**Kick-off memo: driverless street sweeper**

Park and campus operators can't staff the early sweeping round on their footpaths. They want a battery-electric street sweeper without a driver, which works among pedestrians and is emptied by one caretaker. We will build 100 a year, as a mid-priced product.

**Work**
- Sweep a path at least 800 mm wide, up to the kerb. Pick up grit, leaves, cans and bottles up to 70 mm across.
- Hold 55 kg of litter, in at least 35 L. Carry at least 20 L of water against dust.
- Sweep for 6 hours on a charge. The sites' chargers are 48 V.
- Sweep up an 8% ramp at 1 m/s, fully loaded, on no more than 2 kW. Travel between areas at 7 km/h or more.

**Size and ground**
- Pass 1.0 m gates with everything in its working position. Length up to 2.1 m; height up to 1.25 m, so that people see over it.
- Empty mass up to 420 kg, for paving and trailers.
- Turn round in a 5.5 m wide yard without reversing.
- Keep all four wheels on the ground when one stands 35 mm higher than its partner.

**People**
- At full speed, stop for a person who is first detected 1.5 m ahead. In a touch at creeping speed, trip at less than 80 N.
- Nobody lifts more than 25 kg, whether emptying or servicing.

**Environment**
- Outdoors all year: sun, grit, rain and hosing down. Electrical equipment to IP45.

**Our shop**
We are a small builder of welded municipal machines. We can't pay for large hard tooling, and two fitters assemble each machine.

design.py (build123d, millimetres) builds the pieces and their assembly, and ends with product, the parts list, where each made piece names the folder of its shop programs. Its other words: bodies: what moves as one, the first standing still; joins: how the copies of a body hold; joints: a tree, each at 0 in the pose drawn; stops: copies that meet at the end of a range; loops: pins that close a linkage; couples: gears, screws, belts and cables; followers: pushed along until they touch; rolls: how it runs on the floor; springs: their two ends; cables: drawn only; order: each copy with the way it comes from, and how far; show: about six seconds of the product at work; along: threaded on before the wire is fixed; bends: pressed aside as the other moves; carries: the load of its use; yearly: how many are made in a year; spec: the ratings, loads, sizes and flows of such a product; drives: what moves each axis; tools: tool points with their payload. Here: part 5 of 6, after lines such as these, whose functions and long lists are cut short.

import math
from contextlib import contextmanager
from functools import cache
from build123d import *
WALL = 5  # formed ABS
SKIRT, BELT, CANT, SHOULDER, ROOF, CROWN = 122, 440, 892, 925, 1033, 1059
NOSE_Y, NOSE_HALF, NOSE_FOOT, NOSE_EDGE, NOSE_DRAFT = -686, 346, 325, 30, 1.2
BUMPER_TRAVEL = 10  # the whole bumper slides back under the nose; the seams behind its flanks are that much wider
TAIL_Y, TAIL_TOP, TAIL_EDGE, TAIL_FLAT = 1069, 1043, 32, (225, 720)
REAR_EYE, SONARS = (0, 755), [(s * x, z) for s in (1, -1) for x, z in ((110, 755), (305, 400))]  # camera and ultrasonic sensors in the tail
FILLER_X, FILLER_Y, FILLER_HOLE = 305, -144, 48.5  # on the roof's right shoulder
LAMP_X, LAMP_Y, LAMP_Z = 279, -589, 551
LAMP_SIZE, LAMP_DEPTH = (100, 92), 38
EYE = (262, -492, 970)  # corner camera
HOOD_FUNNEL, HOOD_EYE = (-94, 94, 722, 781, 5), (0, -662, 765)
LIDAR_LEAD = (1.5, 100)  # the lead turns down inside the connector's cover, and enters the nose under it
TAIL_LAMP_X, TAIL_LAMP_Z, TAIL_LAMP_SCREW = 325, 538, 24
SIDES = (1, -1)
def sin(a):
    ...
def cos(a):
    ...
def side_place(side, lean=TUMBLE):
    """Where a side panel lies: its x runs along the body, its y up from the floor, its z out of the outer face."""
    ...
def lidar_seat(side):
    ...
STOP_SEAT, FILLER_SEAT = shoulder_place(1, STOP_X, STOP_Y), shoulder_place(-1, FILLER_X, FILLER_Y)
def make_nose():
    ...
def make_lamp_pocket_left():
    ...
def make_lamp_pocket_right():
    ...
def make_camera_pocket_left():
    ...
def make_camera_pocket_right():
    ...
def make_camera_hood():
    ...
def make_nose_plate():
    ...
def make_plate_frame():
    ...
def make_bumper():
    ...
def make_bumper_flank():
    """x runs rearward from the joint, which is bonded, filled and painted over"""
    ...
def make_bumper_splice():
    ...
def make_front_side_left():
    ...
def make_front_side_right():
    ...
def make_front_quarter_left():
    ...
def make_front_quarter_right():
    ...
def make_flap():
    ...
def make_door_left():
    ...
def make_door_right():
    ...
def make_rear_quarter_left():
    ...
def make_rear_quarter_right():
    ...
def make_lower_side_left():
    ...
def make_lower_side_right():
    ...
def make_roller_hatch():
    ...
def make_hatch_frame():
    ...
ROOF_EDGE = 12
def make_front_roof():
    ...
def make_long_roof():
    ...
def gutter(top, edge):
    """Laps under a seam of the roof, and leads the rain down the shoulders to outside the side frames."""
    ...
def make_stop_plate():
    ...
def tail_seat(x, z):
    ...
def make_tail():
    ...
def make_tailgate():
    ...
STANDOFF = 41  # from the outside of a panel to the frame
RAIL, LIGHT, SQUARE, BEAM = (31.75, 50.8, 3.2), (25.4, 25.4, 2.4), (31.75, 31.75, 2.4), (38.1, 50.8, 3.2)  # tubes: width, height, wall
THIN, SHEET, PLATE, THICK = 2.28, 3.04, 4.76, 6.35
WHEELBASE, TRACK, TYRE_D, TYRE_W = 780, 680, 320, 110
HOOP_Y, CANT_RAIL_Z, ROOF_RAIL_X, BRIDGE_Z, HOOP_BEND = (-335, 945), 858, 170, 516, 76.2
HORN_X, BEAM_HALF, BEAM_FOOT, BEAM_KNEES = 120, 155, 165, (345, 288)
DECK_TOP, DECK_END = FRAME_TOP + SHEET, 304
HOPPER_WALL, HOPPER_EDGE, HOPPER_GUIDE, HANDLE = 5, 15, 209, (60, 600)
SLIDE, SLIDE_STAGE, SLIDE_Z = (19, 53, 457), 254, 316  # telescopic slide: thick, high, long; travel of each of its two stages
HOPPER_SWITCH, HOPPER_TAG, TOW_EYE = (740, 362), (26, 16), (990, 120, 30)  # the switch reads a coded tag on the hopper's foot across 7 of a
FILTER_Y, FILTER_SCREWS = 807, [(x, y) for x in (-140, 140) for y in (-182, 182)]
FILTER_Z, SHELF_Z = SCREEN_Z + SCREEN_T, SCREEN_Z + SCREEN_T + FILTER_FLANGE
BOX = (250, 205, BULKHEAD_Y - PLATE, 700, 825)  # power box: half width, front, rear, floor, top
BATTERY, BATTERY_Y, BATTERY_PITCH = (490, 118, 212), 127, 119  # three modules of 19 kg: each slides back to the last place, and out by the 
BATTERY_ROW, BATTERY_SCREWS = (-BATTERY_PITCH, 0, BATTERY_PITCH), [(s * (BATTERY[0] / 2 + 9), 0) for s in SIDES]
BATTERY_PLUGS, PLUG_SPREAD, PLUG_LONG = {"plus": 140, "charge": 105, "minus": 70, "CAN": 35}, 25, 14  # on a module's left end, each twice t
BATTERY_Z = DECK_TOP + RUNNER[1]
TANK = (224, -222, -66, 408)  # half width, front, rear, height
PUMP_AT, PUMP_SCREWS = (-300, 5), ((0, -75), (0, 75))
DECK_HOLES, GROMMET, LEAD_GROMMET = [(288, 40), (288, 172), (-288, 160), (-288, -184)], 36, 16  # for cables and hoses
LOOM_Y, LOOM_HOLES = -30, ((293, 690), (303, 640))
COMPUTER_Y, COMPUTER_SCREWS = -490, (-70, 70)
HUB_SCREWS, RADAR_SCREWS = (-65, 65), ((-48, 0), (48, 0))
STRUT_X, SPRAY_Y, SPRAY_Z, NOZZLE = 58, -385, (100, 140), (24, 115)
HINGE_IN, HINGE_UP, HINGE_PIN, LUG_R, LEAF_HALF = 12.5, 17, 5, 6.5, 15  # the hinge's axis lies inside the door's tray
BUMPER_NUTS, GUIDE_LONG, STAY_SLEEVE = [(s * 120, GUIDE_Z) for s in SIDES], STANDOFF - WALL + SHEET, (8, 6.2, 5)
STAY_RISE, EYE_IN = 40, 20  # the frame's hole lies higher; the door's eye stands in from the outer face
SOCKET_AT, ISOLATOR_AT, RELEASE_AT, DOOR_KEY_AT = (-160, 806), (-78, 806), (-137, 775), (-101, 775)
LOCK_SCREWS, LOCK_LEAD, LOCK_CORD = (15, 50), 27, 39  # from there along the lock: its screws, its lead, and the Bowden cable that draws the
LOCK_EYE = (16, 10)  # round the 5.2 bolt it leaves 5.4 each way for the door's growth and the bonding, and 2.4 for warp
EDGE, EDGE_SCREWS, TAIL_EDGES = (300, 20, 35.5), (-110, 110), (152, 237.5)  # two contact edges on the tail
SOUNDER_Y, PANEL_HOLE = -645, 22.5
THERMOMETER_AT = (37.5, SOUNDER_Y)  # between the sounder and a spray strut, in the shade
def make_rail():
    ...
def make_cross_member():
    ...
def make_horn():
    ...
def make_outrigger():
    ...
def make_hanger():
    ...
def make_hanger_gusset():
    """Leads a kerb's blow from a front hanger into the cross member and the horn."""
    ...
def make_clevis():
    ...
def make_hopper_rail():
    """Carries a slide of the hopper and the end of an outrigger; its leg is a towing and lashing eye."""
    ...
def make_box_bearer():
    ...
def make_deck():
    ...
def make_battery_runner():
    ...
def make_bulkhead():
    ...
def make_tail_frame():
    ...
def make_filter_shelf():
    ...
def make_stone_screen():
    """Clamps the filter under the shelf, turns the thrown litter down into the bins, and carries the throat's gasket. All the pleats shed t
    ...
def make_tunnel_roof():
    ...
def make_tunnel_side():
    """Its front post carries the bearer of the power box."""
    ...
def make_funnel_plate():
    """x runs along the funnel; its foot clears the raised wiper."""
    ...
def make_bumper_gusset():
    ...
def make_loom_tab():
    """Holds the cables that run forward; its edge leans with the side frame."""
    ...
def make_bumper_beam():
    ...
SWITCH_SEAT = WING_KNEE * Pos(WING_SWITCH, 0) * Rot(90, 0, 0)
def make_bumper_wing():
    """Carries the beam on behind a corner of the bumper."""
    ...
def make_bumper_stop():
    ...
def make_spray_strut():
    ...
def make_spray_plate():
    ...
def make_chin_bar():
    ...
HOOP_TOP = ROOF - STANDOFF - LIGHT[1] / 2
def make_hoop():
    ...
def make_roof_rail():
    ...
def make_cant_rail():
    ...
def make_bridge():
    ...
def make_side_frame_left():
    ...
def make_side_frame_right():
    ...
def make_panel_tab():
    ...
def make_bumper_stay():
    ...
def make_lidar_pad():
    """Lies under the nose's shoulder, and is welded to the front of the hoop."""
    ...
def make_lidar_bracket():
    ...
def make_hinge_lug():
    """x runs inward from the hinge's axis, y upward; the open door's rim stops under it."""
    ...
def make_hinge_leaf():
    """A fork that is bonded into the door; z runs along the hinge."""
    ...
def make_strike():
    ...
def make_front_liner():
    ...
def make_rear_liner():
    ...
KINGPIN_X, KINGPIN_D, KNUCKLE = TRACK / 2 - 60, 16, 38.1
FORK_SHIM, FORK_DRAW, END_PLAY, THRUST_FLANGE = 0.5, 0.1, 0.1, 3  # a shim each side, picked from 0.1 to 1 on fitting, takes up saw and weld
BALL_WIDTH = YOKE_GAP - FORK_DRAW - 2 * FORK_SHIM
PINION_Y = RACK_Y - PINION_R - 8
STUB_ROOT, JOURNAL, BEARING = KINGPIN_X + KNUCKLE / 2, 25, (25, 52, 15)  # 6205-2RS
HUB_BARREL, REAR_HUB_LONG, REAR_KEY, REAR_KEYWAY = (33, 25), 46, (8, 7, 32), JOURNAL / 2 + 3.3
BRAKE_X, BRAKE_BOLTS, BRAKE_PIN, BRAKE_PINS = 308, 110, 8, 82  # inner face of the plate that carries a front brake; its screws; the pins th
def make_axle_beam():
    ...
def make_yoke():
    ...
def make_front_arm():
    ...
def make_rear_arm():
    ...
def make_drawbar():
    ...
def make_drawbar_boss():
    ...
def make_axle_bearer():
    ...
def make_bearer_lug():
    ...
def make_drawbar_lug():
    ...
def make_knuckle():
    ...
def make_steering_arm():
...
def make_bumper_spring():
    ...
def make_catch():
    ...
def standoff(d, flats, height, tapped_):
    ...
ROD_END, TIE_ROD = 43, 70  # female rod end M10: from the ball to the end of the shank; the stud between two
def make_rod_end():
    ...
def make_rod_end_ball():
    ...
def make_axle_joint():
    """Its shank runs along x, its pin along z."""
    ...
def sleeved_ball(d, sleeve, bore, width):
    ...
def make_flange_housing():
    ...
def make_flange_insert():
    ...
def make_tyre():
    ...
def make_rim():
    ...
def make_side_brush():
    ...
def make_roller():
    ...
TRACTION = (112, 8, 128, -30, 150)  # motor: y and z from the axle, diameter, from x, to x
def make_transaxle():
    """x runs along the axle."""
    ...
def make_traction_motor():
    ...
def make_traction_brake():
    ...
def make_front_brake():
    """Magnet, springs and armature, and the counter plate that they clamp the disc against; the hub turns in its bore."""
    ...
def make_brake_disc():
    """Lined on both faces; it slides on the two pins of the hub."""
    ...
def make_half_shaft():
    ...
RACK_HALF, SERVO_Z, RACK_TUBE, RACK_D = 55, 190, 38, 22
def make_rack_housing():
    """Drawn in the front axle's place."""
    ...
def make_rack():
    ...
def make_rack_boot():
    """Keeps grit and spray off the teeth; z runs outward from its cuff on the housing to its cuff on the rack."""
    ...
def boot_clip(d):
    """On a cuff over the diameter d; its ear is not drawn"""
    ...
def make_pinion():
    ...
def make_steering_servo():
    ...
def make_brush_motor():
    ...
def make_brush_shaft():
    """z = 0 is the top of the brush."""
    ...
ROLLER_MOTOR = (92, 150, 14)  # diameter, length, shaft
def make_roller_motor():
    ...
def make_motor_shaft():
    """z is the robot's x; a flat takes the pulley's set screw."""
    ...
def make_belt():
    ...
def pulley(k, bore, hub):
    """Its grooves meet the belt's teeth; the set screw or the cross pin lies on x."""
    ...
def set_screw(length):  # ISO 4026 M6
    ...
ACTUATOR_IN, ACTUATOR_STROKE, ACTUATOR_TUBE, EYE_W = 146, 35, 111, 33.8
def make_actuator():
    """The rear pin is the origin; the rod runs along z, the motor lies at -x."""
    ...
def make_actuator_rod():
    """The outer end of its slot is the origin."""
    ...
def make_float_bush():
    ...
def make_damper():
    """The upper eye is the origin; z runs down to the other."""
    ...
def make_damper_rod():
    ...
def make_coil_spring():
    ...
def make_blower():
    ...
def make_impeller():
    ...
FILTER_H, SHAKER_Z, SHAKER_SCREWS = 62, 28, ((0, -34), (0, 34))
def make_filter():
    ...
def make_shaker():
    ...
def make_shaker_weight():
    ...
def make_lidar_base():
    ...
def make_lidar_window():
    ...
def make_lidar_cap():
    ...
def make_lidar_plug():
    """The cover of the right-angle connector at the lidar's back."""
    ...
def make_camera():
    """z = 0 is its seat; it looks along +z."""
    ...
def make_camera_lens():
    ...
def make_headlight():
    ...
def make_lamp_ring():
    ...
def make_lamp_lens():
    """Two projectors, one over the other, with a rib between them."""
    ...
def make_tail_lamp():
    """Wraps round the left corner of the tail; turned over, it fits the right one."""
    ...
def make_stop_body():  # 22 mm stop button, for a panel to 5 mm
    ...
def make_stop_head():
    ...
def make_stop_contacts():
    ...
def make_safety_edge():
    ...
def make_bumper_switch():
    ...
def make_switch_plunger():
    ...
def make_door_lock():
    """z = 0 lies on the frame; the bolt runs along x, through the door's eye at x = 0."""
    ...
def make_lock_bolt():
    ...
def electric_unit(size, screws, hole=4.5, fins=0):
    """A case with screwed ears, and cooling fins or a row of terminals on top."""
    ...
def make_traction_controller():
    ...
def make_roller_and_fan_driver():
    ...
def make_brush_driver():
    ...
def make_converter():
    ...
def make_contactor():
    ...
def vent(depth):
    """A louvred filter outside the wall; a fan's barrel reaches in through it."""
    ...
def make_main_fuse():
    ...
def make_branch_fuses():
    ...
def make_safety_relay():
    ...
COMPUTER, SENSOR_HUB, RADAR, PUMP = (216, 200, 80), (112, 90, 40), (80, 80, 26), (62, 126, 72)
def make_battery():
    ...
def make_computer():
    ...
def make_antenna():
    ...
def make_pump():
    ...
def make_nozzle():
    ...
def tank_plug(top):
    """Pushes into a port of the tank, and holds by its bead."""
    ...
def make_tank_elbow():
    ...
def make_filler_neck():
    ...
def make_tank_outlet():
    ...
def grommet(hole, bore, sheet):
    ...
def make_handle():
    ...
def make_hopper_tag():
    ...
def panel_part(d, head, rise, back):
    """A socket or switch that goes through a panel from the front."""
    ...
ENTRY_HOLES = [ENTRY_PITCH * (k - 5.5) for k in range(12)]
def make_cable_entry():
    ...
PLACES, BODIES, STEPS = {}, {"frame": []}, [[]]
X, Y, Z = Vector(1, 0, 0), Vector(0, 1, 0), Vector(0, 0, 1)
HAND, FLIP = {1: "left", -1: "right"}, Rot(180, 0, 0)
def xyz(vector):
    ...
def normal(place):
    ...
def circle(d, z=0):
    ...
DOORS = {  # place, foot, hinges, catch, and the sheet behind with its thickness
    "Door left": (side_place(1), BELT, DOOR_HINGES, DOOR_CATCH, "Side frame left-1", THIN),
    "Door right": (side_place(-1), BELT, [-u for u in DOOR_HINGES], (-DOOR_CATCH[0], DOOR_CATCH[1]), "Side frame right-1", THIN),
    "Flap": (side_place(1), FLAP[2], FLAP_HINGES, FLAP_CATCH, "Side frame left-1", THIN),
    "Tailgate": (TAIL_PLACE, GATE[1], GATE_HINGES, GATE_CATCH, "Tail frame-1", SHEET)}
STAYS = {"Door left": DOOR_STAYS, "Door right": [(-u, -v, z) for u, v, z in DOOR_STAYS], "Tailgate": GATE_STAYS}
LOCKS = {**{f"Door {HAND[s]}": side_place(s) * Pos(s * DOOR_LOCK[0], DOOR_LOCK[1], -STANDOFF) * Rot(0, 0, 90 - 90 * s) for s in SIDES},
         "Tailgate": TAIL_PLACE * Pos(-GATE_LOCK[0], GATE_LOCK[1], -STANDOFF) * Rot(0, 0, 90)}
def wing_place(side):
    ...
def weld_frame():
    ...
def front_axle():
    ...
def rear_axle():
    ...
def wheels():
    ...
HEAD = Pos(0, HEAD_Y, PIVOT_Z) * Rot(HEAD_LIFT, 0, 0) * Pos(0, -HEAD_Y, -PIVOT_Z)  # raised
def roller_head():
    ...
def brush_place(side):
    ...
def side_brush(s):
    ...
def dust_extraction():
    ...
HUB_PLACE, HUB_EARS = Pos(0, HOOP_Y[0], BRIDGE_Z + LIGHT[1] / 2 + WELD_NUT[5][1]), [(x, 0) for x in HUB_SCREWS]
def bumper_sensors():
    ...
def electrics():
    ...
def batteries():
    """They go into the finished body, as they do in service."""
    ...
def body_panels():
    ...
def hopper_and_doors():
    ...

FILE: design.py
# ---------------------------------------------------------------- harness
def cable(d, *points, finish="black rubber"):
    """A point is (x, y, z), then its direction if that is fixed, then its body if that is not the frame."""
    at, through_ = [Vector(p[:3]) for p in points], []
    for k, p in enumerate(points):
        smooth = sum(((b - a).normalized() for a, b in zip(at[max(k - 1, 0):k + 1], at[max(k, 1):k + 2])), Vector())
        way, body = (next((word for word in p[3:] if isinstance(word, kind)), usual) for kind, usual in ((Vector, smooth), (str, "frame")))
        through_.append([body, [round(v, 1) for v in at[k]], xyz(way.normalized())])
    return {"d": d, "finish": finish, "through": through_}


def entry(side, slot):
    """Out through a membrane of the power box."""
    return [(side * (BOX[0] + x), ENTRY_Y + ENTRY_HOLES[slot], ENTRY_Z, X * side) for x in (-6, 11)]


def turn_out(side, slot, way, radius):
    """The end of a quarter turn outside the power box."""
    return (*(Vector(entry(side, slot)[1][:3]) + (X * side + way) * radius), way)

def plug(name):
    return (BOARD_AT[0] + PLUGS[name][0], BOARD_AT[1] + PLUGS[name][1], BOX[3] + SHEET + BOARD_POST + BOARD[2], Z)


def from_board(name, side, slot):
    x, y, _, _ = plug(name)
    over = [(-20, (2 * y + ENTRY_Y + ENTRY_HOLES[slot]) / 3, 806), (170, ENTRY_Y + ENTRY_HOLES[slot], 796)] if side > 0 else []
    rise = (x + side * 12, y, 765) if side > 0 or x > -190 else (x - 6, (3 * y + ENTRY_Y + ENTRY_HOLES[slot]) / 4, 741)
    return [plug(name), rise, *over, *entry(side, slot)]


def terminal(name, u, v=0, way=Z):
    """On top of a unit in the power box."""
    (x, y), size = UNITS[name]
    return (x + u, y + v, BOX[3] + SHEET + size[2], way)


def stud(name, u, v=0, way=Y):
    """On the back of a fuse holder."""
    (x, z), size = FUSES[name]
    return (x + u, BOX[1] + SHEET + size[2], z + v, way)


def from_relay(slot):
    """From the safety relay out through the front wall."""
    x, ((middle, y), size) = ENTRY_HOLES[slot], UNITS["Safety relay"]
    return [((x + middle) / 2 - 3, y - size[1] / 2, FRONT_ENTRY_Z, -Y), *((x, BOX[1] + v, FRONT_ENTRY_Z, -Y) for v in (6, -11))]


def lock_lead(name, along_=LOCK_LEAD):
    return [(*(LOCKS[name] * Pos(along_, 0, z)).position, normal(LOCKS[name])) for z in (-10, 0)]


def edge_lead(side):
    return [(side * TAIL_EDGES[0], TAIL_Y + y, TAIL_EDGES[1], Y) for y in (-10, 0)]


def switch_lead(side, up, way):
    """Above (1) or under the back of a bumper switch; way leads out (1) or in."""
    return (*((wing_place(side) * SWITCH_SEAT * Pos(0, 0, -28)).position + Z * up * 11), Z * up * way)


def barrel(at, side, way):
    """On the side of a sensor, behind the tail's skin; way leads out (1) or in."""
    return (*((tail_seat(*at) * Pos(0, 0, -16)).position + side * 11), side * way)


def lift_leads(name, side, slot, *way):
    """The motor's pair, and the potentiometer's three cores beside it."""
    beside = [(p[0], p[1] + 3, p[2] + 3, *p[3:]) for p in (*entry(side, slot), *way)]
    return [cable(6, *from_board(name, side, slot), *way), cable(3, *from_board(f"{name} position", side, slot)[:-2], *beside)]


def flank(name, side, y, way, z=725):
    (x, _), size = UNITS[name]
    return (x + side * size[0] / 2, y, z, X * side * way)


def trunk(side, slot, end=-255):
    """Forward over the way that the battery modules come out by, then beside them and the tank."""
    corner, z = turn_out(side, slot, Vector(0, -cos(30), -sin(30)), 30 + 2 * slot), 700 - 10 * slot
    return [corner, (corner[0], 175, 722 - 3 * slot, -Y), (corner[0], 10, z, -Y), (corner[0], end, z, -Y)]


def battery_plug(name, module, end, way=1):
    """The front (-1) or rear plug of a pair; way leads out (1) or in."""
    return (BATTERY[0] / 2 + PLUG_LONG, BATTERY_Y + BATTERY_ROW[module] + end * PLUG_SPREAD, BATTERY_Z + BATTERY_PLUGS[name], X * way)


def check_wire(name, u, v, z):
    """A steel wire, looped through the door's eye and swaged behind the frame; it hangs slack, and is taut at 90 degrees."""
    place, foot, *_, sheet = DOORS[name]
    arm, r, turn = z - foot - HINGE_UP, abs(v - u) / 2, STANDOFF - EYE_IN
    taut = math.hypot(arm + STANDOFF - HINGE_IN, arm + STAY_RISE - EYE_IN + HINGE_IN, v - u)
    low, up = z - (taut - math.pi * (r + turn / 2) - STAY_RISE + turn) / 2, place.y_axis.direction
    points = [((u, z, -EYE_IN), -up, name.lower()), ((u, low, -EYE_IN), -up), (((u + v) / 2, low - r, -EYE_IN), place.x_axis.direction * (v - u)), ((v, low, -EYE_IN), up),
              ((v, z + STAY_RISE - turn, -EYE_IN), up), *(((v, z + STAY_RISE, -depth), -normal(place)) for depth in (STANDOFF, STANDOFF + sheet))]
    return cable(2.5, *((*(place * Pos(at)).position, *words) for at, *words in points), finish="steel")


def harness():
    red, orange, hose, bowden = "red rubber", "orange rubber", "blue rubber", "grey plastic"
    isolator, socket, release, key = ((side_place(1) * Pos(*at, -STANDOFF - 40)).position for at in (ISOLATOR_AT, SOCKET_AT, RELEASE_AT, DOOR_KEY_AT))
    stop, slot_y = STOP_SEAT * Pos(0, 0, -47), [ENTRY_Y + y for y in ENTRY_HOLES]
    motor = (HEAD * Pos(CHEEK_IN - ROLLER_MOTOR[1], *MOTOR_AT)).position
    cables = [
        *(cable(d, start := battery_plug(name, k, 1), (start[0] + 34, start[1] + BATTERY_PITCH / 2 - PLUG_SPREAD, start[2], Y), battery_plug(name, k + 1, -1, -1), finish=colour)
          for name, d, colour in (("plus", 10, red), ("charge", 9, orange), ("minus", 10, "black rubber"), ("CAN", 5, "black rubber")) for k in range(len(BATTERY_ROW) - 1)),
        cable(10, battery_plug("plus", 0, -1), (296, -4, 622), (320, 16, 680, Z), (290, 14, 755), (250, -35, 802), (*(isolator + Y * 5), X), finish=red),
        cable(10, (*(isolator - Y * 5), -X), (254, -50, 826), (260, 30, 850), (305, 250, 820), (308, slot_y[7] - 45, 770), *[(*p[:3], -X) for p in entry(1, 7)[::-1]], (150, 390, 785), (98, 310, 792), stud("Main fuse", 14, way=-Y), finish=red),
        cable(10, battery_plug("minus", -1, 1), (305, 300, 570), (318, 390, 670), (305, slot_y[8] - 12, 735), *[(*p[:3], -X) for p in entry(1, 8)[::-1]], flank("Traction controller", 1, 445, -1, 742)),
        cable(9, (*socket, -X), (258, -125, 818), (246, -50, 838), (262, 22, 805), (322, 32, 700, -Z), (312, 5, 602), battery_plug("charge", 0, -1, -1), finish=orange),
        cable(10, stud("Main fuse", -14), (48, 330, 806), (4, 398, 811), terminal("Contactor 2", 12.5, way=-Z), finish=red),
        cable(10, terminal("Contactor 2", -12.5), (-36, 470, 813, Y), terminal("Contactor", -12.5, way=-Z), finish=red),
        cable(10, terminal("Contactor", 12.5), (28, 510, 812, X), terminal("Traction controller", -44, 20, -Z), finish=red),
        cable(9, terminal("Traction controller", -44, -25), (48, 420, 800), (-35, 305, 808), stud("Branch fuses", 24, 7, -Y), finish=orange),
        cable(9, stud("Branch fuses", 24, -7), (-32, 315, 797), (42, 354, 792), terminal("Roller and fan driver", -41, -8, -Z), finish=orange),
        cable(7, stud("Branch fuses", 0, -7), (-45, 278, 806), (35, 284, 795), terminal("Brush driver", -46, 15, -Z), finish=orange),
        cable(5, stud("Main fuse", -14, 3), (30, 272, 812), (-65, 270, 814), stud("Branch fuses", -24, 7, -Y), finish=red),
        cable(5, stud("Branch fuses", -24, -7), (-104, 425, 792), terminal("Converter", 42, -20, -Z), finish=red),
        cable(5, terminal("Traction controller", -69, -40), (10, 458, 795), (-70, 462, 795), terminal("Converter", 30, -25, -Z)),
        cable(7, terminal("Converter", -42, -30), (-195, 420, 785, -Y), (*plug("supply")[:3], -Z), finish=red),
        cable(5, plug("safety relay"), (-66, 298, 795), (-42, 292, 812), terminal("Safety relay", -11, way=-Z)),
        cable(4, terminal("Safety relay", 11), (2, 330, 815, Y), (-58, 430, 795), (-72, 480, 758), flank("Contactor", -1, 500, -1, 750)),
        cable(4, flank("Safety relay", -1, 328, 1, 765), (-62, 360, 765), (-68, 400, 756), flank("Contactor 2", -1, 420, -1, 750)),
        cable(5, flank("Safety relay", 1, 325, 1, 765), (30, 350, 765), (18, 440, 752), flank("Traction controller", -1, 470, -1, 742)),
        cable(4, flank("Safety relay", 1, 255, 1), flank("Brush driver", -1, 255, -1)),
        cable(4, *from_relay(4), (-110, 150, 750), (-262, 165, 790), (-288, 320, 822), *lock_lead("Door right")),
        cable(4, *from_relay(7), (110, 150, 750), (262, 165, 790), (288, 320, 822), *lock_lead("Door left")),
        cable(5, (*(key + Z * 6), -X), (260, -66, 780, Y), (262, 120, 812), (280, 320, 832), *lock_lead("Door left", LOCK_CORD), finish=bowden),
        cable(5, (*key, -X), (246, -76, 772), (150, -20, 772), (-200, 70, 800), (-262, 180, 826), (-280, 320, 832), *lock_lead("Door right", LOCK_CORD), finish=bowden),
        cable(5, (*(key - Z * 6), -X), (262, -66, 768, Y), (272, 120, 798), (272, 500, 805), (274, 700, 775), (250, 940, 700), *lock_lead("Tailgate", LOCK_CORD), finish=bowden),
        cable(4, *from_relay(6), (70, 100, 745), (235, 0, 750), (250, -105, 762), (*release, X)),
        cable(4, (*(release + Z * 6), -X), (270, -108, 792, Y), (*(isolator - Z * 6), X), finish=red),
        cable(4, *from_relay(5), (-80, 130, 730), (-255, 60, 706), (-284, 0, 690, -Y), (-284, -255, 690, -Y), (-205, -420, 560), (-160, -590, 440), (-165, -622, 320), switch_lead(-1, 1, -1)),
        cable(4, switch_lead(-1, -1, 1), (-190, -622, 205), (-100, -632, 212, X), (100, -632, 212, X), (190, -622, 205), switch_lead(1, -1, -1)),
        cable(4, *from_relay(3), (-100, 130, 736), (-258, 64, 712), (-284, 0, 696, -Y), (-284, -255, 696, -Y), (-200, -420, 570), (-130, -590, 520), (-72, -618, 510), (-RADAR[0] / 2, -630, 510, X)),
        cable(4, flank("Safety relay", -1, 315, 1, 770), (-150, 420, 790), (-212, 468, 770), *entry(-1, 10), (-282, 520, 720), (-285, 650, 520), (-282, 715, 395), (-HOPPER_GUIDE - 40, *HOPPER_SWITCH, X)),
        cable(5, flank("Safety relay", -1, 305, 1, 770), (-140, 430, 796), (-210, 488, 772), *entry(-1, 11), (-284, 530, 790), (-235, 582, 850), (0, 586, 850, X), (235, 590, 848), (262, 700, 760), (250, 940, 676), *lock_lead("Tailgate")),
        cable(3, *[(*p[:3], -p[3]) for p in lock_lead("Tailgate")[::-1]], (275, 990, 600), (280, 1000, 300), (255, 1008, 214), (205, 1036, 212), *edge_lead(1)),
        cable(3, *[(*p[:3], -p[3]) for p in edge_lead(1)[::-1]], (120, 1042, 234, -X), (-120, 1042, 234, -X), *edge_lead(-1)),
        cable(3, plug("box fan"), (-140, 272, 745), (-VENT_X + 20, BOX[1] + 28, VENT_Z - 10, -Y)),
        cable(6, (COMPUTER[0] / 2, COMPUTER_Y + 60, 470, X), (175, -415, 505), (275, -375, 600), (LOOM_HOLES[1][0], -255, LOOM_HOLES[1][1], Y), (LOOM_HOLES[1][0], 60, LOOM_HOLES[1][1], Y), (312, 560, 660), (280, 900, 800),
              (235, 1012, 812), (170, 1040, 795), (70, 1044, 778), barrel(REAR_EYE, X, -1)),
        cable(3, (-30, COMPUTER_Y - COMPUTER[1] / 2, 455, -Y), (-28, -612, 420), (-10, -625, 270), (0, SOUNDER_Y, BEAM_FOOT + 30, -Z)),
        cable(3, (30, COMPUTER_Y - COMPUTER[1] / 2, 455, -Y), (30, -612, 420), (36, -625, 270), (*THERMOMETER_AT, BEAM_FOOT + 30, -Z)),
        cable(3, (LEVEL_X, FILLER_Y, DECK_TOP + TANK[3] + 20, Z), (LEVEL_X - 5, -200, 895), (85, -290, 800), (80, -362, 600), (70, -365, 505), (60, COMPUTER_Y + COMPUTER[1] / 2, 480, -Y)),
        cable(4, plug("drives"), (-58, 346, 738), (-30, 346, 742), (12, 347, 736), flank("Roller and fan driver", -1, 358, -1)),
        cable(4, flank("Roller and fan driver", -1, 345, 1), (24, 320, 725, -Y), flank("Brush driver", -1, 295, -1)),
        cable(4, flank("Brush driver", -1, 275, 1), flank("Safety relay", 1, 275, -1)),
        cable(4, flank("Roller and fan driver", -1, 405, 1), (24, 428, 728, Y), flank("Traction controller", -1, 452, -1)),
        cable(6, terminal("Safety relay", 11, 2), (40, 298, 812), (170, slot_y[3], 790), *entry(1, 3), (292, 290, 775), (280, 100, 850), (255, -55, 895), (*stop.position, normal(stop))),
        cable(5, plug("battery"), (-76, 320, 748, -Y), *from_relay(2)[1:], (0, 130, 712, X), (250, 170, 706), (322, 235, 640, -Z), (305, 268, 528), battery_plug("CAN", -1, 1, -1)),
        cable(12, flank("Traction controller", 1, slot_y[10], 1, 742), *entry(1, 10), turn_out(1, 10, Vector(0, sin(45), -cos(45)), 38), (268, 720, 545), (240, 890, 465), (236, 935, 340, -Z), (220, 920, 260), (170, 910, 256),
              (135, WHEELBASE + TRACTION[0], 232, Vector(-1, -0.4, -1), "rear axle"), finish=orange),
        cable(7, flank("Traction controller", 1, slot_y[11], 1, 742), *entry(1, 11), turn_out(1, 11, Vector(0, sin(45), -cos(45)), 24), (256, 735, 555), (248, 905, 475), (250, 950, 330, -Z), (238, 935, 225),
              (204, WHEELBASE + TRACTION[0] + 15, 182, Vector(-1, 0, -0.5), "rear axle")),
        cable(10, flank("Roller and fan driver", 1, slot_y[5], 1), *entry(1, 5), turn_out(1, 5, Vector(0, -sin(30), -cos(30)), 42), (314, 205, 560), (*DECK_HOLES[1], 445, -Z), (240, 168, 402), (165, 198, 400), (85, 186, 402, -X), (42, 212, 368, Vector(0, 1, -1.3)),
              (*motor, X, "roller head"), finish=orange),
        cable(8, flank("Roller and fan driver", 1, slot_y[6], 1), *entry(1, 6), turn_out(1, 6, Vector(0, sin(30), cos(30)), 34), (262, 520, 880), (130, 740, 935), (46, FAN_Y, 940, -X), finish=orange),
        cable(8, terminal("Brush driver", 22, 25), (160, 318, 774, Vector(1, 1, 0)), (215, 352, 757), *entry(1, 4), turn_out(1, 4, Vector(0, -sin(45), -cos(45)), 34), (316, 200, 640), (312, 70, 530), (*DECK_HOLES[0], 445, -Z), (245, 34, 392), (170, 20, 375), (80, 36, 365), (26, PINION_Y, 360, -X, "front axle"), finish=orange),
        *lift_leads("roller lift", -1, 5, (-312, 335, 735), (-314, 205, 716), (-304, 160, 660, -Z), (*DECK_HOLES[2], 445, -Z), (-260, 168, 408), (-165, 196, 405), (-95, 190, 385), (-57, 176, 366, X, "roller lift actuator")),
        cable(6, *from_board("pump", -1, 4), (-306, 320, 750), (-310, 195, 728), (-302, 135, 650, -Z), (-300, 112, 495), (PUMP_AT[0], PUMP_AT[1] + PUMP[1] / 2, 470, -Y)),
        cable(6, *from_board("shaker", -1, 8), (-288, 470, 785), (-245, 570, 870), (*SHAKER_LEAD, 837, -Z), (*SHAKER_LEAD, 818, -Z), (-135, 700, 786), (-90, 785, 788), (-45, FILTER_Y, FILTER_Z + FILTER_H + SHAKER_Z, X)),
        cable(8, *from_board("computer", -1, 6), *trunk(-1, 6), (-270, -380, 600), (-170, -460, 500), (-COMPUTER[0] / 2, COMPUTER_Y, 470, X)),
        cable(6, (0, HOOP_Y[0] - SENSOR_HUB[1] / 2, 548, -Y), (30, -425, 548), (125, -450, 530), (140, -470, 490), (COMPUTER[0] / 2, COMPUTER_Y + 10, 470, -X)),
        cable(5, (0, -628, HOOD_EYE[2], Y), (0, -596, 730), (0, -602, 560), (0, -604, 520), (0, COMPUTER_Y - COMPUTER[1] / 2, 490, Vector(0, 1, -1))),
        cable(5, (RADAR[0] / 2, -630, 470, X), (72, -615, 470), (78, COMPUTER_Y - COMPUTER[1] / 2, 470, Y)),
        cable(4, (0, HOOP_Y[0] - 30, HOOP_TOP + LIGHT[1] / 2, -Z), (60, -400, 800), (128, -500, 540), (COMPUTER[0] / 2, COMPUTER_Y - 25, 485, Vector(-1, 0, -1))),
        cable(44, *((*(FILLER_SEAT * Pos(0, 0, -depth)).position,) for depth in (NECK_LONG, (FILLER_X + INLET_X) / sin(45) - ELBOW_LONG)), finish=hose),
        cable(9, (-TANK[0] - 18, FILLER_Y, DECK_TOP + OUTLET[1], -X), (PUMP_AT[0] + 4, -100, 472, Y), (PUMP_AT[0], PUMP_AT[1] - PUMP[1] / 2, 470, Y), finish=hose)]
    for s in SIDES:
        hand, lidar, (high, low) = HAND[s], lidar_seat(s), (at for at in SONARS if at[0] * s > 0)
        top = (brush_place(s) * Pos(0, 0, MOTOR_PLATE_Z + THICK + 178)).position
        driver = [flank("Brush driver", 1, slot_y[0], 1)] if s > 0 else [flank("Brush driver", -1, 240, 1), (5, 224, 730), (-120, 245, 745)]
        cables += [
            cable(5, (s * 30, PINION_Y, 300, X * s, "front axle"), (s * 75, 32, 282, "front axle"), (s * 140, 4, 244, "front axle"), (s * 235, 0, 226, "front axle"), (s * (BRAKE_X + SHEET), 0, 220, X * s, f"{hand} knuckle")),
            cable(8, *driver, *entry(s, 0), *trunk(s, 0), (s * 285, -400, 600), (s * 262, -470, 470), (*top, -Z, f"{hand} carrier"), finish=orange),
            *lift_leads(f"{hand} brush lift", s, 1, *trunk(s, 1, -200), (s * 280, -255, 600), (s * 278, -262, 480), (s * 274, -306, 434, -Y, f"{hand} brush lift actuator")),
            cable(5, *from_board(f"{hand} headlight", s, 2), *trunk(s, 2), (s * 286, -420, 600), (s * LAMP_X, -520, LAMP_Z, -Y), (s * LAMP_X, LAMP_Y + LAMP_DEPTH, LAMP_Z, -Y)),
            cable(4, *from_board(f"{hand} tail lamp", s, 9), (s * 296, 500, 730), (s * 292, 750, 600), (s * 296, 990, TAIL_LAMP_Z, Y), (s * 306, 1028, TAIL_LAMP_Z), (s * TAIL_LAMP_X, TAIL_Y - 8, TAIL_LAMP_Z, Y), (s * TAIL_LAMP_X, TAIL_Y, TAIL_LAMP_Z, Y)),
            cable(3, barrel(REAR_EYE, X * s, 1), barrel(high, X * -s, -1)),
            cable(3, barrel(high, X * s, 1), (s * 255, 1044, 748), (s * 279, 1044, 660), (s * 280, 1044, 470), barrel(low, Z, -1)),
            cable(7, *((*(lidar * Pos(LIDAR_LEAD[0], s * LIDAR_LEAD[1], z)).position, -normal(lidar)) for z in (4, -25)), (s * 200, -298, 820), (s * 105, -306, 590), (s * SENSOR_HUB[0] / 2, HOOP_Y[0] + 22, 548, X * -s)),
            cable(4, (s * EYE[0], EYE[1] + 34, EYE[2], Y), (s * 250, -438, 935), (s * 190, -500, 700), (s * 135, -545, 520), (s * COMPUTER[0] / 2, COMPUTER_Y - 45, 480, X * -s)),
            cable(8, (PUMP_AT[0] + 12 * s, -37, DECK_TOP + PUMP[2], Z), (PUMP_AT[0] - 4 + 10 * s, -85, 545), (DECK_HOLES[3][0] + 5 * s, -160, 510), *((DECK_HOLES[3][0] + 5 * s, DECK_HOLES[3][1], z, -Z) for z in (450, 415)),
                  (-235, -155 - 5 * s, 368), (-130, -132 - 5 * s, 358), (s * NOZZLE[0] - 25, -160, 335), (s * NOZZLE[0], -260, 240), (s * NOZZLE[0], -318, 145),
                  (s * NOZZLE[0], SPRAY_Y + 18, NOZZLE[1], -Y), finish=hose)]
    return cables + [check_wire(name, *stay) for name, stays in STAYS.items() for stay in stays]


weld_frame()
bumper_sensors()
front_axle()
rear_axle()
roller_head()
for hand_of_robot in SIDES:
    side_brush(hand_of_robot)
dust_extraction()
electrics()
body_panels()
batteries()
hopper_and_doors()
wheels()


def copies(name, shape):
    return [place * shape for place in PLACES[name]]


if __name__ == "__main__":
    assembly = Compound(children=[
        *copies("Rail", make_rail()),  # Rail
        *copies("Cross member", make_cross_member()),  # Cross member
        *copies("Front cross member", make_front_cross_member()),  # Front cross member
        *copies("Bulkhead", make_bulkhead()),  # Bulkhead
        *copies("Horn", make_horn()),  # Horn
        *copies("Bumper beam", make_bumper_beam()),  # Bumper beam
        *copies("Weld nut M5", weld_nut(5)),  # Weld nut M5
        *copies("Weld nut M6", weld_nut(6)),  # Weld nut M6
        *copies("Bumper gusset", make_bumper_gusset()),  # Bumper gusset
        *copies("Bumper wing", make_bumper_wing()),  # Bumper wing
        *copies("Bumper stop", make_bumper_stop()),  # Bumper stop
        *copies("Spray strut", make_spray_strut()),  # Spray strut
        *copies("Spray plate", make_spray_plate()),  # Spray plate
        *copies("Chin bar", make_chin_bar()),  # Chin bar
        *copies("Hanger", make_hanger()),  # Hanger
        *copies("Hanger gusset", make_hanger_gusset()),  # Hanger gusset
        *copies("Axle bearer", make_axle_bearer()),  # Axle bearer
        *copies("Bearer lug", make_bearer_lug()),  # Bearer lug
        *copies("Outrigger", make_outrigger()),  # Outrigger
        *copies("Clevis", make_clevis()),  # Clevis
        *copies("Hopper rail", make_hopper_rail()),  # Hopper rail
        *copies("Bumper stay", make_bumper_stay()),  # Bumper stay
        *copies("Tail frame", make_tail_frame()),  # Tail frame
        *copies("Filter shelf", make_filter_shelf()),  # Filter shelf
        *copies("Tunnel roof", make_tunnel_roof()),  # Tunnel roof
        *copies("Tunnel side", make_tunnel_side()),  # Tunnel side
        *copies("Box bearer", make_box_bearer()),  # Box bearer
        *copies("Funnel plate", make_funnel_plate()),  # Funnel plate
        *copies("Deck", make_deck()),  # Deck
        *copies("Battery runner", make_battery_runner()),  # Battery runner
        *copies("Tank stop", make_tank_stop()),  # Tank stop
        *copies("Hoop", make_hoop()),  # Hoop
        *copies("Bridge", make_bridge()),  # Bridge
        *copies("Roof rail", make_roof_rail()),  # Roof rail
        *copies("Cant rail", make_cant_rail()),  # Cant rail
        *copies("Side frame left", make_side_frame_left()),  # Side frame left
        *copies("Panel tab", make_panel_tab()),  # Panel tab
        *copies("Lidar pad", make_lidar_pad()),  # Lidar pad
        *copies("Loom tab", make_loom_tab()),  # Loom tab
        *copies("Side frame right", make_side_frame_right()),  # Side frame right
        *copies("Hinge lug", make_hinge_lug()),  # Hinge lug
        *copies("Axle beam", make_axle_beam()),  # Axle beam
        *copies("Rack housing", make_rack_housing()),  # Rack housing
        *copies("Steering servo", make_steering_servo()),  # Steering servo
        *copies("Pinion", make_pinion()),  # Pinion
        *copies("Rack", make_rack()),  # Rack
        *copies("Rack boot", make_rack_boot()),  # Rack boot
        *copies("Large boot clip", boot_clip(RACK_TUBE)),  # Large boot clip
        *copies("Small boot clip", boot_clip(RACK_D)),  # Small boot clip
        *copies("Screw M8x20", cap_screw(8, 20)),  # Screw M8x20
        *copies("Yoke", make_yoke()),  # Yoke
        *copies("Knuckle", make_knuckle()),  # Knuckle
        *copies("Stub axle", make_stub_axle()),  # Stub axle
        *copies("Steering arm", make_steering_arm()),  # Steering arm
        *copies("Brake plate", make_brake_plate()),  # Brake plate
        *copies("Kingpin bush", make_kingpin_bush()),  # Kingpin bush
        *copies("Fork shim", ring(28, KINGPIN_D + 0.1, 0, FORK_SHIM)),  # Fork shim
        *copies("Kingpin", make_kingpin()),  # Kingpin
        *copies("Lock nut M12", nut(12, 18, 10.8, 3.6)),  # Lock nut M12
        *copies("Front brake", make_front_brake()),  # Front brake
        *copies("Brake disc", make_brake_disc()),  # Brake disc
        *copies("Screw M6x12", cap_screw(6, 12)),  # Screw M6x12
        *copies("Front hub", make_front_hub()),  # Front hub
        *copies("Pin 8x20", ring(8, 0, 0, 20)),  # Pin 8x20
        *copies("Bearing outer ring", ring(BEARING[1], 34.1, 0, BEARING[2])),  # Bearing outer ring
        *copies("Bearing inner ring", ring(33.6, BEARING[0], 0, BEARING[2])),  # Bearing inner ring
        *copies("Bearing spacer", make_bearing_spacer()),  # Bearing spacer
        *copies("Axle nut", nut(20, 30, 18, 6)),  # Axle nut
        *copies("Washer M10", ring(20, 10.5, 0, 2)),  # Washer M10
        *copies("Tie rod", ring(10, 0, -TIE_ROD, 0)),  # Tie rod
        *copies("Thin nut M10", nut(10, 16, 5)),  # Thin nut M10
        *copies("Rod end", make_rod_end()),  # Rod end
        *copies("Rod end ball", make_rod_end_ball()),  # Rod end ball
        *copies("Bolt M10x40", hex_bolt(10, 40)),  # Bolt M10x40
        *copies("Lock nut M10", nut(10, 16, 8.4, 3)),  # Lock nut M10
        *copies("Front arm", make_front_arm()),  # Front arm
        *copies("Pivot bush", make_pivot_bush()),  # Pivot bush
        *copies("Coil spring", make_coil_spring()),  # Coil spring
        *copies("Damper", make_damper()),  # Damper
        *copies("Damper rod", make_damper_rod()),  # Damper rod
        *copies("Damper ball", sleeved_ball(22, 14, 10.04, EYE_W)),  # Damper ball
        *copies("Pivot pin", make_pivot_pin()),  # Pivot pin
        *copies("Lock nut M8", nut(8, 13, 6.8, 2.4)),  # Lock nut M8
        *copies("Transaxle", make_transaxle()),  # Transaxle
        *copies("Traction motor", make_traction_motor()),  # Traction motor
        *copies("Traction brake", make_traction_brake()),  # Traction brake
        *copies("Half shaft", make_half_shaft()),  # Half shaft
        *copies("Rear arm", make_rear_arm()),  # Rear arm
        *copies("Drawbar", make_drawbar()),  # Drawbar
        *copies("Drawbar boss", make_drawbar_boss()),  # Drawbar boss
        *copies("Drawbar lug", make_drawbar_lug()),  # Drawbar lug
        *copies("Axle joint", make_axle_joint()),  # Axle joint
        *copies("Axle joint ball", sleeved_ball(35, 23, KINGPIN_D + 0.02, BALL_WIDTH)),  # Axle joint ball
        *copies("Jam nut", nut(20, 30, 10)),  # Jam nut
        *copies("Hub key", parallel_key(REAR_KEY)),  # Hub key
        *copies("Rear hub", make_rear_hub()),  # Rear hub
        *copies("Torque tube", make_torque_tube()),  # Torque tube
        *copies("Cheek", make_cheek()),  # Cheek
        *copies("Idler cheek", make_idler_cheek()),  # Idler cheek
        *copies("Idler plate", make_idler_plate()),  # Idler plate
        *copies("Screw M6x10", cap_screw(6, 10)),  # Screw M6x10
        *copies("Wiper", make_wiper()),  # Wiper
        *copies("Tunnel lip", make_tunnel_lip()),  # Tunnel lip
        *copies("Baffle", make_baffle()),  # Baffle
        *copies("Apron", make_apron()),  # Apron
        *copies("Head stub", make_head_stub()),  # Head stub
        *copies("Front skirt", make_front_skirt()),  # Front skirt
        *copies("Long strip", make_long_strip()),  # Long strip
        *copies("Screw M5x16", cap_screw(5, 16)),  # Screw M5x16
        *copies("Rear skirt", make_rear_skirt()),  # Rear skirt
        *copies("Side skirt", make_side_skirt()),  # Side skirt
        *copies("Short strip", make_short_strip()),  # Short strip
        *copies("Screw M5x12", cap_screw(5, 12)),  # Screw M5x12
        *copies("Button screw M10x30", button_screw(10, 30)),  # Button screw M10x30
        *copies("Roller", make_roller()),  # Roller
        *copies("Roller shaft", make_roller_shaft()),  # Roller shaft
        *copies("Pin 5x30", ring(5, 0, 0, 30)),  # Pin 5x30
        *copies("Roller spacer", make_roller_spacer()),  # Roller spacer
        *copies("Flange housing", make_flange_housing()),  # Flange housing
        *copies("Flange insert", make_flange_insert()),  # Flange insert
        *copies("Set screw M6x5", set_screw(5)),  # Set screw M6x5
        *copies("Roller motor", make_roller_motor()),  # Roller motor
        *copies("Motor shaft", make_motor_shaft()),  # Motor shaft
        *copies("Screw M6x16", cap_screw(6, 16)),  # Screw M6x16
        *copies("Small pulley", pulley(0, ROLLER_MOTOR[2], 30)),  # Small pulley
        *copies("Large pulley", pulley(1, SHAFT_D, 44)),  # Large pulley
        *copies("Set screw M6x8", set_screw(8)),  # Set screw M6x8
        *copies("Pin 5x40", ring(5, 0, 0, 40)),  # Pin 5x40
        *copies("Belt", make_belt()),  # Belt
        *copies("Guard post", standoff(6, 10, GUARD_POST, 14)),  # Guard post
        *copies("Belt guard", make_belt_guard()),  # Belt guard
        *copies("Wave washer M6", ring(12, 6.4, 0, 0.5)),  # Wave washer M6
        *copies("Actuator", make_actuator()),  # Actuator
        *copies("Actuator rod", make_actuator_rod()),  # Actuator rod
        *copies("Float bush", make_float_bush()),  # Float bush
        *copies("Swing spindle", make_swing_spindle()),  # Swing spindle

        *copies("Swing stop", make_swing_stop()),  # Swing stop
        *copies("Spring bracket", make_spring_bracket()),  # Spring bracket
        *copies("Swing tube", make_swing_tube()),  # Swing tube
        *copies("Brush hanger", make_brush_hanger()),  # Brush hanger
        *copies("Swing collar", make_swing_collar()),  # Swing collar
        *copies("Swing lever", make_swing_lever()),  # Swing lever
        *copies("Swing bush", make_swing_bush()),  # Swing bush
        *copies("Circlip", make_circlip()),  # Circlip
        *copies("Swing spring", make_swing_spring()),  # Swing spring
        *copies("Shoulder screw", make_shoulder_screw()),  # Shoulder screw
        *copies("Shim ring", ring(35, SWING_BUSH[0], 0, SPINDLE_SHIM)),  # Shim ring
        *copies("Brush link", make_brush_link()),  # Brush link
        *copies("Brush carrier", make_brush_carrier()),  # Brush carrier
        *copies("Motor plate", make_motor_plate()),  # Motor plate
        *copies("Brush motor", make_brush_motor()),  # Brush motor
        *copies("Brush shaft", make_brush_shaft()),  # Brush shaft
        *copies("Brush key", parallel_key(BRUSH_KEY)),  # Brush key
        *copies("Side brush", make_side_brush()),  # Side brush
        *copies("Brush hub", make_brush_hub()),  # Brush hub
        *copies("Bolt M8x20", hex_bolt(8, 20)),  # Bolt M8x20
        *copies("Large washer M8", ring(24, 8.4, 0, 2)),  # Large washer M8
        *copies("Mouth gasket", make_mouth_gasket()),  # Mouth gasket
        *copies("Throat gasket", make_throat_gasket()),  # Throat gasket
        *copies("Filter", make_filter()),  # Filter
        *copies("Stone screen", make_stone_screen()),  # Stone screen
        *copies("Thumb screw", make_thumb_screw()),  # Thumb screw
        *copies("Shaker", make_shaker()),  # Shaker
        *copies("Shaker weight", make_shaker_weight()),  # Shaker weight
        *copies("Filter hood", make_filter_hood()),  # Filter hood
        *copies("Clinch nut M5", clinch_nut(5)),  # Clinch nut M5
        *copies("Small grommet", grommet(LEAD_GROMMET, 8, SHEET)),  # Small grommet
        *copies("Blower", make_blower()),  # Blower
        *copies("Impeller", make_impeller()),  # Impeller
        *copies("Screw M5x8", cap_screw(5, 8)),  # Screw M5x8
        *copies("Large grommet", grommet(GROMMET, 30, SHEET)),  # Large grommet
        *copies("Battery", make_battery()),  # Battery
        *copies("Power box", make_power_box()),  # Power box
        *copies("Clinch nut M4", clinch_nut(4)),  # Clinch nut M4
        *copies("Traction controller", make_traction_controller()),  # Traction controller
        *copies("Screw M4x12", cap_screw(4, 12)),  # Screw M4x12
        *copies("Lock nut M4", nut(4, 7, 3.2, 1.8)),  # Lock nut M4
        *copies("Roller and fan driver", make_roller_and_fan_driver()),  # Roller and fan driver
        *copies("Brush driver", make_brush_driver()),  # Brush driver
        *copies("Converter", make_converter()),  # Converter
        *copies("Contactor", make_contactor()),  # Contactor
        *copies("Main fuse", make_main_fuse()),  # Main fuse
        *copies("Safety relay", make_safety_relay()),  # Safety relay
        *copies("Branch fuses", make_branch_fuses()),  # Branch fuses
        *copies("Board post", standoff(3, 5.5, BOARD_POST, 7)),  # Board post
        *copies("Controller board", make_controller_board()),  # Controller board
        *copies("Screw M3x6", cap_screw(3, 6)),  # Screw M3x6
        *copies("Cable entry", make_cable_entry()),  # Cable entry
        *copies("Box fan", vent(28)),  # Box fan
        *copies("Box outlet", vent(SHEET)),  # Box outlet
        *copies("Screw M4x20", cap_screw(4, 20)),  # Screw M4x20
        *copies("Box lid", make_box_lid()),  # Box lid
        *copies("Lid gasket", make_lid_gasket()),  # Lid gasket
        *copies("Screw M4x8", cap_screw(4, 8)),  # Screw M4x8
        *copies("Tank", make_tank()),  # Tank
        *copies("Tank outlet", make_tank_outlet()),  # Tank outlet
        *copies("Tank strap", make_tank_strap()),  # Tank strap
        *copies("Tank pad", make_tank_pad()),  # Tank pad
        *copies("Tank elbow", make_tank_elbow()),  # Tank elbow
        *copies("Level sensor", tank_plug(20)),  # Level sensor
        *copies("Pump", make_pump()),  # Pump
        *copies("Nozzle", make_nozzle()),  # Nozzle
        *copies("Radar", electric_unit(RADAR, RADAR_SCREWS, 5.5, 6)),  # Radar
        *copies("Computer", make_computer()),  # Computer
        *copies("Sensor hub", electric_unit(SENSOR_HUB, HUB_EARS, 5.5, 8)),  # Sensor hub
        *copies("Antenna", make_antenna()),  # Antenna
        *copies("Charging socket", panel_part(30, 38, 24, 40)),  # Charging socket
        *copies("Socket nut", ring(38, 30, 0, 6)),  # Socket nut
        *copies("Isolator", panel_part(22, 44, 28, 40)),  # Isolator
        *copies("Panel nut", ring(29, 22, 0, 6)),  # Panel nut
        *copies("Brake release", panel_part(22, 30, 14, 40)),  # Brake release
        *copies("Door release", panel_part(22, 30, 14, 40)),  # Door release
        *copies("Hopper switch", panel_part(22, 28, 5, 40)),  # Hopper switch
        *copies("Sounder", panel_part(30, 40, 6, 30)),  # Sounder
        *copies("Thermometer", panel_part(10, 16, 6, 30)),  # Thermometer
        *copies("Safety edge", make_safety_edge()),  # Safety edge
        *copies("Door lock", make_door_lock()),  # Door lock
        *copies("Lock bolt", make_lock_bolt()),  # Lock bolt
        *copies("Catch", make_catch()),  # Catch
        *copies("Lower side left", make_lower_side_left()),  # Lower side left
        *copies("Bonding nut", make_bonding_nut()),  # Bonding nut
        *copies("Front liner", make_front_liner()),  # Front liner
        *copies("Rear liner", make_rear_liner()),  # Rear liner
        *copies("Lower side right", make_lower_side_right()),  # Lower side right
        *copies("Rubber mount", make_rubber_mount()),  # Rubber mount
        *copies("Hatch frame", make_hatch_frame()),  # Hatch frame
        *copies("Roller hatch", make_roller_hatch()),  # Roller hatch
        *copies("Button screw M5x12", button_screw(5, 12)),  # Button screw M5x12
        *copies("Nose", make_nose()),  # Nose
        *copies("Camera hood", make_camera_hood()),  # Camera hood
        *copies("Camera", make_camera()),  # Camera
        *copies("Camera lens", make_camera_lens()),  # Camera lens
        *copies("Tapping screw 2.9x9.5", tapping_screw(9.5)),  # Tapping screw 2.9x9.5
        *copies("Plate frame", make_plate_frame()),  # Plate frame
        *copies("Nose plate", make_nose_plate()),  # Nose plate
        *copies("Tapping screw 2.9x13", tapping_screw(13)),  # Tapping screw 2.9x13
        *copies("Camera pocket left", make_camera_pocket_left()),  # Camera pocket left
        *copies("Lamp pocket left", make_lamp_pocket_left()),  # Lamp pocket left
        *copies("Headlight", make_headlight()),  # Headlight
        *copies("Lamp ring", make_lamp_ring()),  # Lamp ring
        *copies("Lamp lens", make_lamp_lens()),  # Lamp lens
        *copies("Camera pocket right", make_camera_pocket_right()),  # Camera pocket right
        *copies("Lamp pocket right", make_lamp_pocket_right()),  # Lamp pocket right
        *copies("Lidar grommet", grommet(LEAD_GROMMET, 7, WALL)),  # Lidar grommet
        *copies("Lidar sleeve", ring(10, 6.4, 0, WALL)),  # Lidar sleeve
        *copies("Lidar bracket", make_lidar_bracket()),  # Lidar bracket
        *copies("Screw M6x20", cap_screw(6, 20)),  # Screw M6x20
        *copies("Lidar base", make_lidar_base()),  # Lidar base
        *copies("Lidar window", make_lidar_window()),  # Lidar window
        *copies("Lidar cap", make_lidar_cap()),  # Lidar cap
        *copies("Lidar plug", make_lidar_plug()),  # Lidar plug
        *copies("Bumper", make_bumper()),  # Bumper
        *copies("Bumper splice", make_bumper_splice()),  # Bumper splice
        *copies("Bumper flank", make_bumper_flank()),  # Bumper flank
        *copies("Guide pillar", make_bonding_nut(GUIDE_LONG)),  # Guide pillar
        *copies("Bumper spring", make_bumper_spring()),  # Bumper spring
        *copies("Stay sleeve", ring(*STAY_SLEEVE[:2], 0, STAY_SLEEVE[2])),  # Stay sleeve
        *copies("Large washer M6", ring(18, 6.4, 0, 1.6)),  # Large washer M6
        *copies("Bumper switch", make_bumper_switch()),  # Bumper switch
        *copies("Switch plunger", make_switch_plunger()),  # Switch plunger
        *copies("Front side left", make_front_side_left()),  # Front side left
        *copies("Front quarter left", make_front_quarter_left()),  # Front quarter left
        *copies("Rear quarter left", make_rear_quarter_left()),  # Rear quarter left
        *copies("Front side right", make_front_side_right()),  # Front side right
        *copies("Front quarter right", make_front_quarter_right()),  # Front quarter right
        *copies("Rear quarter right", make_rear_quarter_right()),  # Rear quarter right
        *copies("Tail", make_tail()),  # Tail
        *copies("Tail lamp", make_tail_lamp()),  # Tail lamp
        *copies("Rear camera", panel_part(22, 34, 12, 26)),  # Rear camera
        *copies("Ultrasonic sensor", panel_part(22, 28, 5, 22)),  # Ultrasonic sensor
        *copies("Nose gutter", gutter(CROWN, NOSE_EDGE)),  # Nose gutter
        *copies("Front roof", make_front_roof()),  # Front roof
        *copies("Stop plate", make_stop_plate()),  # Stop plate
        *copies("Roof gutter", gutter(ROOF, ROOF_EDGE)),  # Roof gutter
        *copies("Filler neck", make_filler_neck()),  # Filler neck
        *copies("Filler nut", ring(60, 48, 0, 8)),  # Filler nut
        *copies("Stop button", make_stop_body()),  # Stop button
        *copies("Stop button head", make_stop_head()),  # Stop button head
        *copies("Stop contacts", make_stop_contacts()),  # Stop contacts
        *copies("Long roof", make_long_roof()),  # Long roof
        *copies("Slider", make_slider()),  # Slider
        *copies("Slide rail", make_slide_rail()),  # Slide rail
        *copies("Hopper tray", make_hopper_tray()),  # Hopper tray
        *copies("Button screw M6x10", button_screw(6, 10)),  # Button screw M6x10
        *copies("Hopper", make_hopper()),  # Hopper
        *copies("Handle", make_handle()),  # Handle
        *copies("Hopper tag", make_hopper_tag()),  # Hopper tag
        *copies("Button screw M6x12", button_screw(6, 12)),  # Button screw M6x12
        *copies("Bin wrapper", make_bin_wrapper()),  # Bin wrapper
        *copies("Bin side", make_bin_side()),  # Bin side
        *copies("Bin grip", make_bin_grip()),  # Bin grip
        *copies("Hopper latch", make_hopper_latch()),  # Hopper latch
        *copies("Wave washer M8", ring(16, 8.4, 0, 0.5)),  # Wave washer M8
        *copies("Hinge leaf", make_hinge_leaf()),  # Hinge leaf
        *copies("Screw M5x40", cap_screw(5, 40)),  # Screw M5x40
        *copies("Lock nut M5", nut(5, 8, 4.7, 1.5)),  # Lock nut M5
        *copies("Door left", make_door_left()),  # Door left
        *copies("Strike", make_strike()),  # Strike
        *copies("Bonding eye", make_bonding_eye()),  # Bonding eye
        *copies("Lock eye", make_lock_eye()),  # Lock eye
        *copies("Door right", make_door_right()),  # Door right
        *copies("Flap", make_flap()),  # Flap
        *copies("Tailgate", make_tailgate()),  # Tailgate
        *copies("Rim", make_rim()),  # Rim
        *copies("Tyre", make_tyre()),  # Tyre
        *copies("Bolt M10x16", hex_bolt(10, 16)),  # Bolt M10x16
        *copies("Wheel cover", make_wheel_cover()),  # Wheel cover
        *copies("Wheel trim", make_wheel_trim()),  # Wheel trim
    ])


# ---------------------------------------------------------------- the product
STEEL, BLACK, GREY, ZINC = "mild steel S235", "#1b1c1e paint", "#86888c paint", "zinc steel"


def made(material, finish, *names):
    return {name: {"folder": name.lower().replace(" ", "_"), "material": material, "finish": finish} for name in names}


def bought(what, material, finish, grams, *threads, **words):
    return {"bought": what, "material": material, "finish": finish, "grams": grams, **({"threads": list(threads)} if threads else {}), **words}


def thread(d, start, end, male=False):
    return {"male": male, "d": d, "pitch": PITCH[d], "from": xyz(start), "to": xyz(end)}


def tapped(d, points, z0, z1):
    return [thread(d, (x, y, z0), (x, y, z1)) for x, y in points]


def bolt_circle(d):
    return [(p.position.X, p.position.Y) for p in circle(d)]


def lifts(brushes, roller, riding=0):
    strokes = {"left brush lift": brushes, "right brush lift": brushes, "roller lift": roller}
    return strokes | {f"{name} float": riding for name in strokes}


TRANSAXLE = "transaxle with brushless motor 48 V 1.5 kW, gearbox 22:1 with differential, 16 N m spring brake and encoder"
STEERING = "rack and pinion steering unit with 48 V 200 W servo, planetary gearbox 50:1, absolute encoder, CAN drive with brake output and two clipped boots, IP65"
COIL_OVER = "coil-over damper, 205 between ball eyes as loaded, stroke 46, spring 30 N/mm with helper spring and adjustable seat"  # set to 700 N front, 250 N rear
ACTUATOR = f"electric linear actuator 24 V 2.5 A, 2000 N, 6 mm/s, stroke {ACTUATOR_STROKE}, self-locking to 4000 N, end switches, potentiometer, slotted eye, IP66"
BRUSH_MOTOR = "brushless gear motor 48 V 90 W, planetary gearbox 25:1, Hall sensors, IP65"
ROLLER_DRIVE = "brushless motor 48 V 800 W, 3000 rpm, Hall sensors, IP65"
FLANGE_BEARING = "oval flanged bearing unit UCFL204-12, shaft 19.05, bolts 90 apart"
FRONT_BRAKE = "spring-applied hollow holding brake 48 V 25 W, 50 N m, bore 68, with counter plate and release screws, IP65"
HUB_BEARING = "sealed deep groove ball bearing 6205-2RS, 25 x 52 x 15"
WHEEL = "pneumatic wheel 13 x 4.50-6, 320 x 110, steel rim with four holes on 100, 150 kg"
BLOWER, SHAKER = "centrifugal blower with outlet guard and brushless motor 48 V 300 W, 3000 rpm", "vibration motor 24 V 60 W, 3000 rpm"
LIDAR, CAMERA = "spinning lidar, 32 lines, 24 V 18 W, Ethernet, IP68", "camera 2 Mpx, serial link, 12 V 2 W, IP67"
HEADLIGHT, STOP_BUTTON = "sealed headlight unit with position ring, LED, 24 V 18 W", "sealed emergency stop 22 mm, IP65, 40 mm mushroom, twist release, 2 NC"
TELESCOPIC = f"telescopic ball slide 19 x 53 x 457, travel {2 * SLIDE_STAGE} between its end stops, 120 kg a pair, tapped M6"
AXLE_JOINT = "sealed rod end bearing, male M20 x 1.5, with spacer sleeves for a 16 mm pin, 60 kN"
DOOR_BOLT = "guard lock, bolt shot by its spring and drawn by a solenoid 24 V 6 W, with two contacts for door shut and locked and a Bowden cable release, lead and cable sleeved for 8 mm holes, IP67"
BUMPER_SWITCH = f"plunger safety switch M22, two positive-opening contacts 24 V, 8 N, opens at 2 of {BUMPER_TRAVEL} mm, IP67"
GUTTER = "self-adhesive gutter profile 32 x 6, cut to length"
M22, M30 = (thread(d, (0, 0, 0), (0, 0, -20), True) for d in (22, 30))
ROD_END_NAME = "rod end bearing SI10, tapped M10, 14 kN"
STANDARDS = {"Screw": "ISO4762", "Bolt": "ISO4017", "Button screw": "ISO7380", "Set screw": "ISO4026", "Tapping screw": "TAPPING", "Clinch nut": "CLINCH", "Lock nut": "ISO10511", "Thin nut": "ISO4035", "Washer": "ISO7089", "Wave washer": "DIN137", "Pin": "ISO2338"}

PIECES = {
    **made(STEEL, BLACK, "Rail", "Cross member", "Horn", "Outrigger", "Hanger", "Clevis", "Hopper rail", "Deck", "Bulkhead", "Tail frame", "Filter shelf", "Tunnel roof", "Tunnel side",
           "Bumper beam", "Spray strut", "Spray plate", "Hoop", "Roof rail", "Cant rail", "Bridge", "Side frame left", "Side frame right", "Panel tab", "Bumper stay", "Lidar pad", "Hinge lug",
           "Axle beam", "Yoke", "Front arm", "Rear arm", "Brush link", "Brush carrier", "Motor plate", "Cheek", "Torque tube", "Head stub", "Baffle", "Apron", "Tank strap", "Tank stop",
           "Funnel plate", "Bumper gusset", "Loom tab", "Idler cheek", "Idler plate", "Box bearer", "Hanger gusset", "Axle bearer", "Bearer lug", "Drawbar", "Drawbar boss", "Drawbar lug", "Chin bar",
           "Battery runner", "Front cross member", "Swing stop", "Spring bracket", "Swing tube", "Brush hanger", "Swing collar", "Swing lever", "Bumper wing", "Bumper stop"),
    **made("structural steel S355", BLACK, "Swing spindle"),
    **made(STEEL, ZINC, "Knuckle", "Brake plate", "Hopper latch", "Long strip", "Short strip", "Strike", "Bearing spacer", "Roller spacer"),
    **made("structural steel S355", ZINC, "Stub axle", "Steering arm"),
    **made("steel C45", ZINC, "Kingpin", "Pivot pin", "Front hub", "Rear hub", "Roller shaft"),
    **made("aluminium 6061-T6", "aluminium", "Brush hub", "Lidar bracket", "Bin grip"),
    **made("aluminium 5052-H32", "aluminium", "Power box", "Box lid", "Filter hood", "Stone screen", "Hopper tray", "Hatch frame", "Bin wrapper", "Bin side"),
    **made("stainless steel 304", "steel", "Bumper spring"),
    **made("stainless steel 304", "#e4e6ea polished steel", "Wheel trim"),
    **made("ABS", GREY, *(f"{name} {hand}" for name in ("Front side", "Front quarter", "Door", "Rear quarter", "Lower side") for hand in HAND.values()), "Flap", "Front roof", "Long roof", "Tail", "Tailgate", "Roller hatch"),
    **made("ABS", "#b2b4bb paint", "Bumper", "Bumper flank"),
    **made("ABS", BLACK, "Nose", "Nose plate", "Stop plate"),
    **made("ABS", "black plastic", "Front liner", "Rear liner", "Bumper splice", "Plate frame", "Belt guard"),
    **made("PETG", BLACK, "Camera hood"),
    **made("ASA", BLACK, "Camera pocket left", "Camera pocket right", "Lamp pocket left", "Lamp pocket right"),
    **made("ASA", "#161618 plastic", "Wheel cover"),
    **made("PA12", "grey plastic", "Hinge leaf"),
    **made("HDPE", "#3c4044 plastic", "Hopper"),
    **made("HDPE", "#24282c plastic", "Tank"),
    **made("rubber NR", "black rubber", "Front skirt", "Rear skirt", "Side skirt", "Wiper", "Tunnel lip"),
    **made("foam", "black foam", "Mouth gasket", "Throat gasket", "Lid gasket", "Tank pad"),  # soft and open-celled, 3.5 kPa at 30%: the hopper slides under it
    **made("FR4", "green", "Controller board"),
    **{name: {"bought": f"{STANDARDS[kind]} {size}", **({"finish": "blackened steel"} if kind == "Tapping screw" else {})} for name in PLACES for kind, _, size in [name.rpartition(" ")] if kind in STANDARDS and size[-1].isdigit()},
    "Axle nut": {"bought": "ISO10511 M20x1.5"},
    "Jam nut": {"bought": "ISO4035 M20x1.5"},
    "Tie rod": {"bought": f"ROD M10x{TIE_ROD}"},
    "Bearing outer ring": bought(HUB_BEARING, "bearing steel 100Cr6", "steel", 88),
    "Bearing inner ring": bought(HUB_BEARING, "bearing steel 100Cr6", "steel", 40),
    **{f"Weld nut M{d}": bought(f"square weld nut DIN 928 M{d}, unplated", "mild steel S235", BLACK, grams, thread(d, (0, 0, 0), (0, 0, WELD_NUT[d][1]))) for d, grams in ((5, 2), (6, 3))},
    "Pivot bush": bought("flanged plain bush 10 x 12 x 10, flange 18, plastic", "filled pa6 with solid lubricant", "dark grey plastic", 0.7),
    "Kingpin bush": bought("flanged sintered bush 16 x 22 x 16, flange 28", "sintered bronze", "bronze", 25),
    "Swing bush": bought("flanged sintered bush 25 x 32 x 20, flange 39 x 3.5", "sintered bronze", "bronze", 50),
    "Shim ring": bought("shim ring 25 x 35 x 1, steel, DIN 988", "steel", "steel", 3.7),
    "Circlip": bought("shaft circlip DIN 471 25 x 1.2, groove 23.9 x 1.3", "spring steel", "blackened steel", 1.8, flexible=True),
    "Shoulder screw": bought("shoulder screw 8 x 10, M6, ISO 7379, 12.9", "alloy steel 12.9", "blackened steel", 11, thread(6, (0, 0, -2.6), (0, 0, -11), True)),
    "Swing spring": bought("extension spring with two loops, wire 3.2, outside 24, 30 coils, free length 134, initial tension 30 N, 3.4 N/mm", "stainless spring steel", "steel", 132),  # fitted at 190: 220 N, swung 263 N
    "Fork shim": bought(f"shim washer {KINGPIN_D} x 28 x {FORK_SHIM}, hard rolled", "stainless steel", "steel", 1.6),
    "Large washer M8": bought("large or penny washer ISO7093 M8, 24 x 2, zinc steel", "steel", ZINC, 6),
    "Bonding eye": bought("bonding fastener, head 38, with eye 6", "stainless steel", "steel", 18),
    "Lock eye": bought(f"bonding fastener, head 38, with oblong eye {LOCK_EYE[1]} x {LOCK_EYE[0]}", "stainless steel", "steel", 23),
    "Guard post": bought(f"hexagon standoff M6 x {GUARD_POST}, stud 6", "steel", ZINC, 42, thread(6, (0, 0, 0), (0, 0, -6), True), thread(6, (0, 0, GUARD_POST), (0, 0, GUARD_POST - 14))),
    "Hub key": bought("parallel key 8 x 7 x 32, round ends", "steel C45", "bright steel", 13),
    "Brush key": bought("parallel key 6 x 6 x 20, round ends", "steel C45", "bright steel", 5),
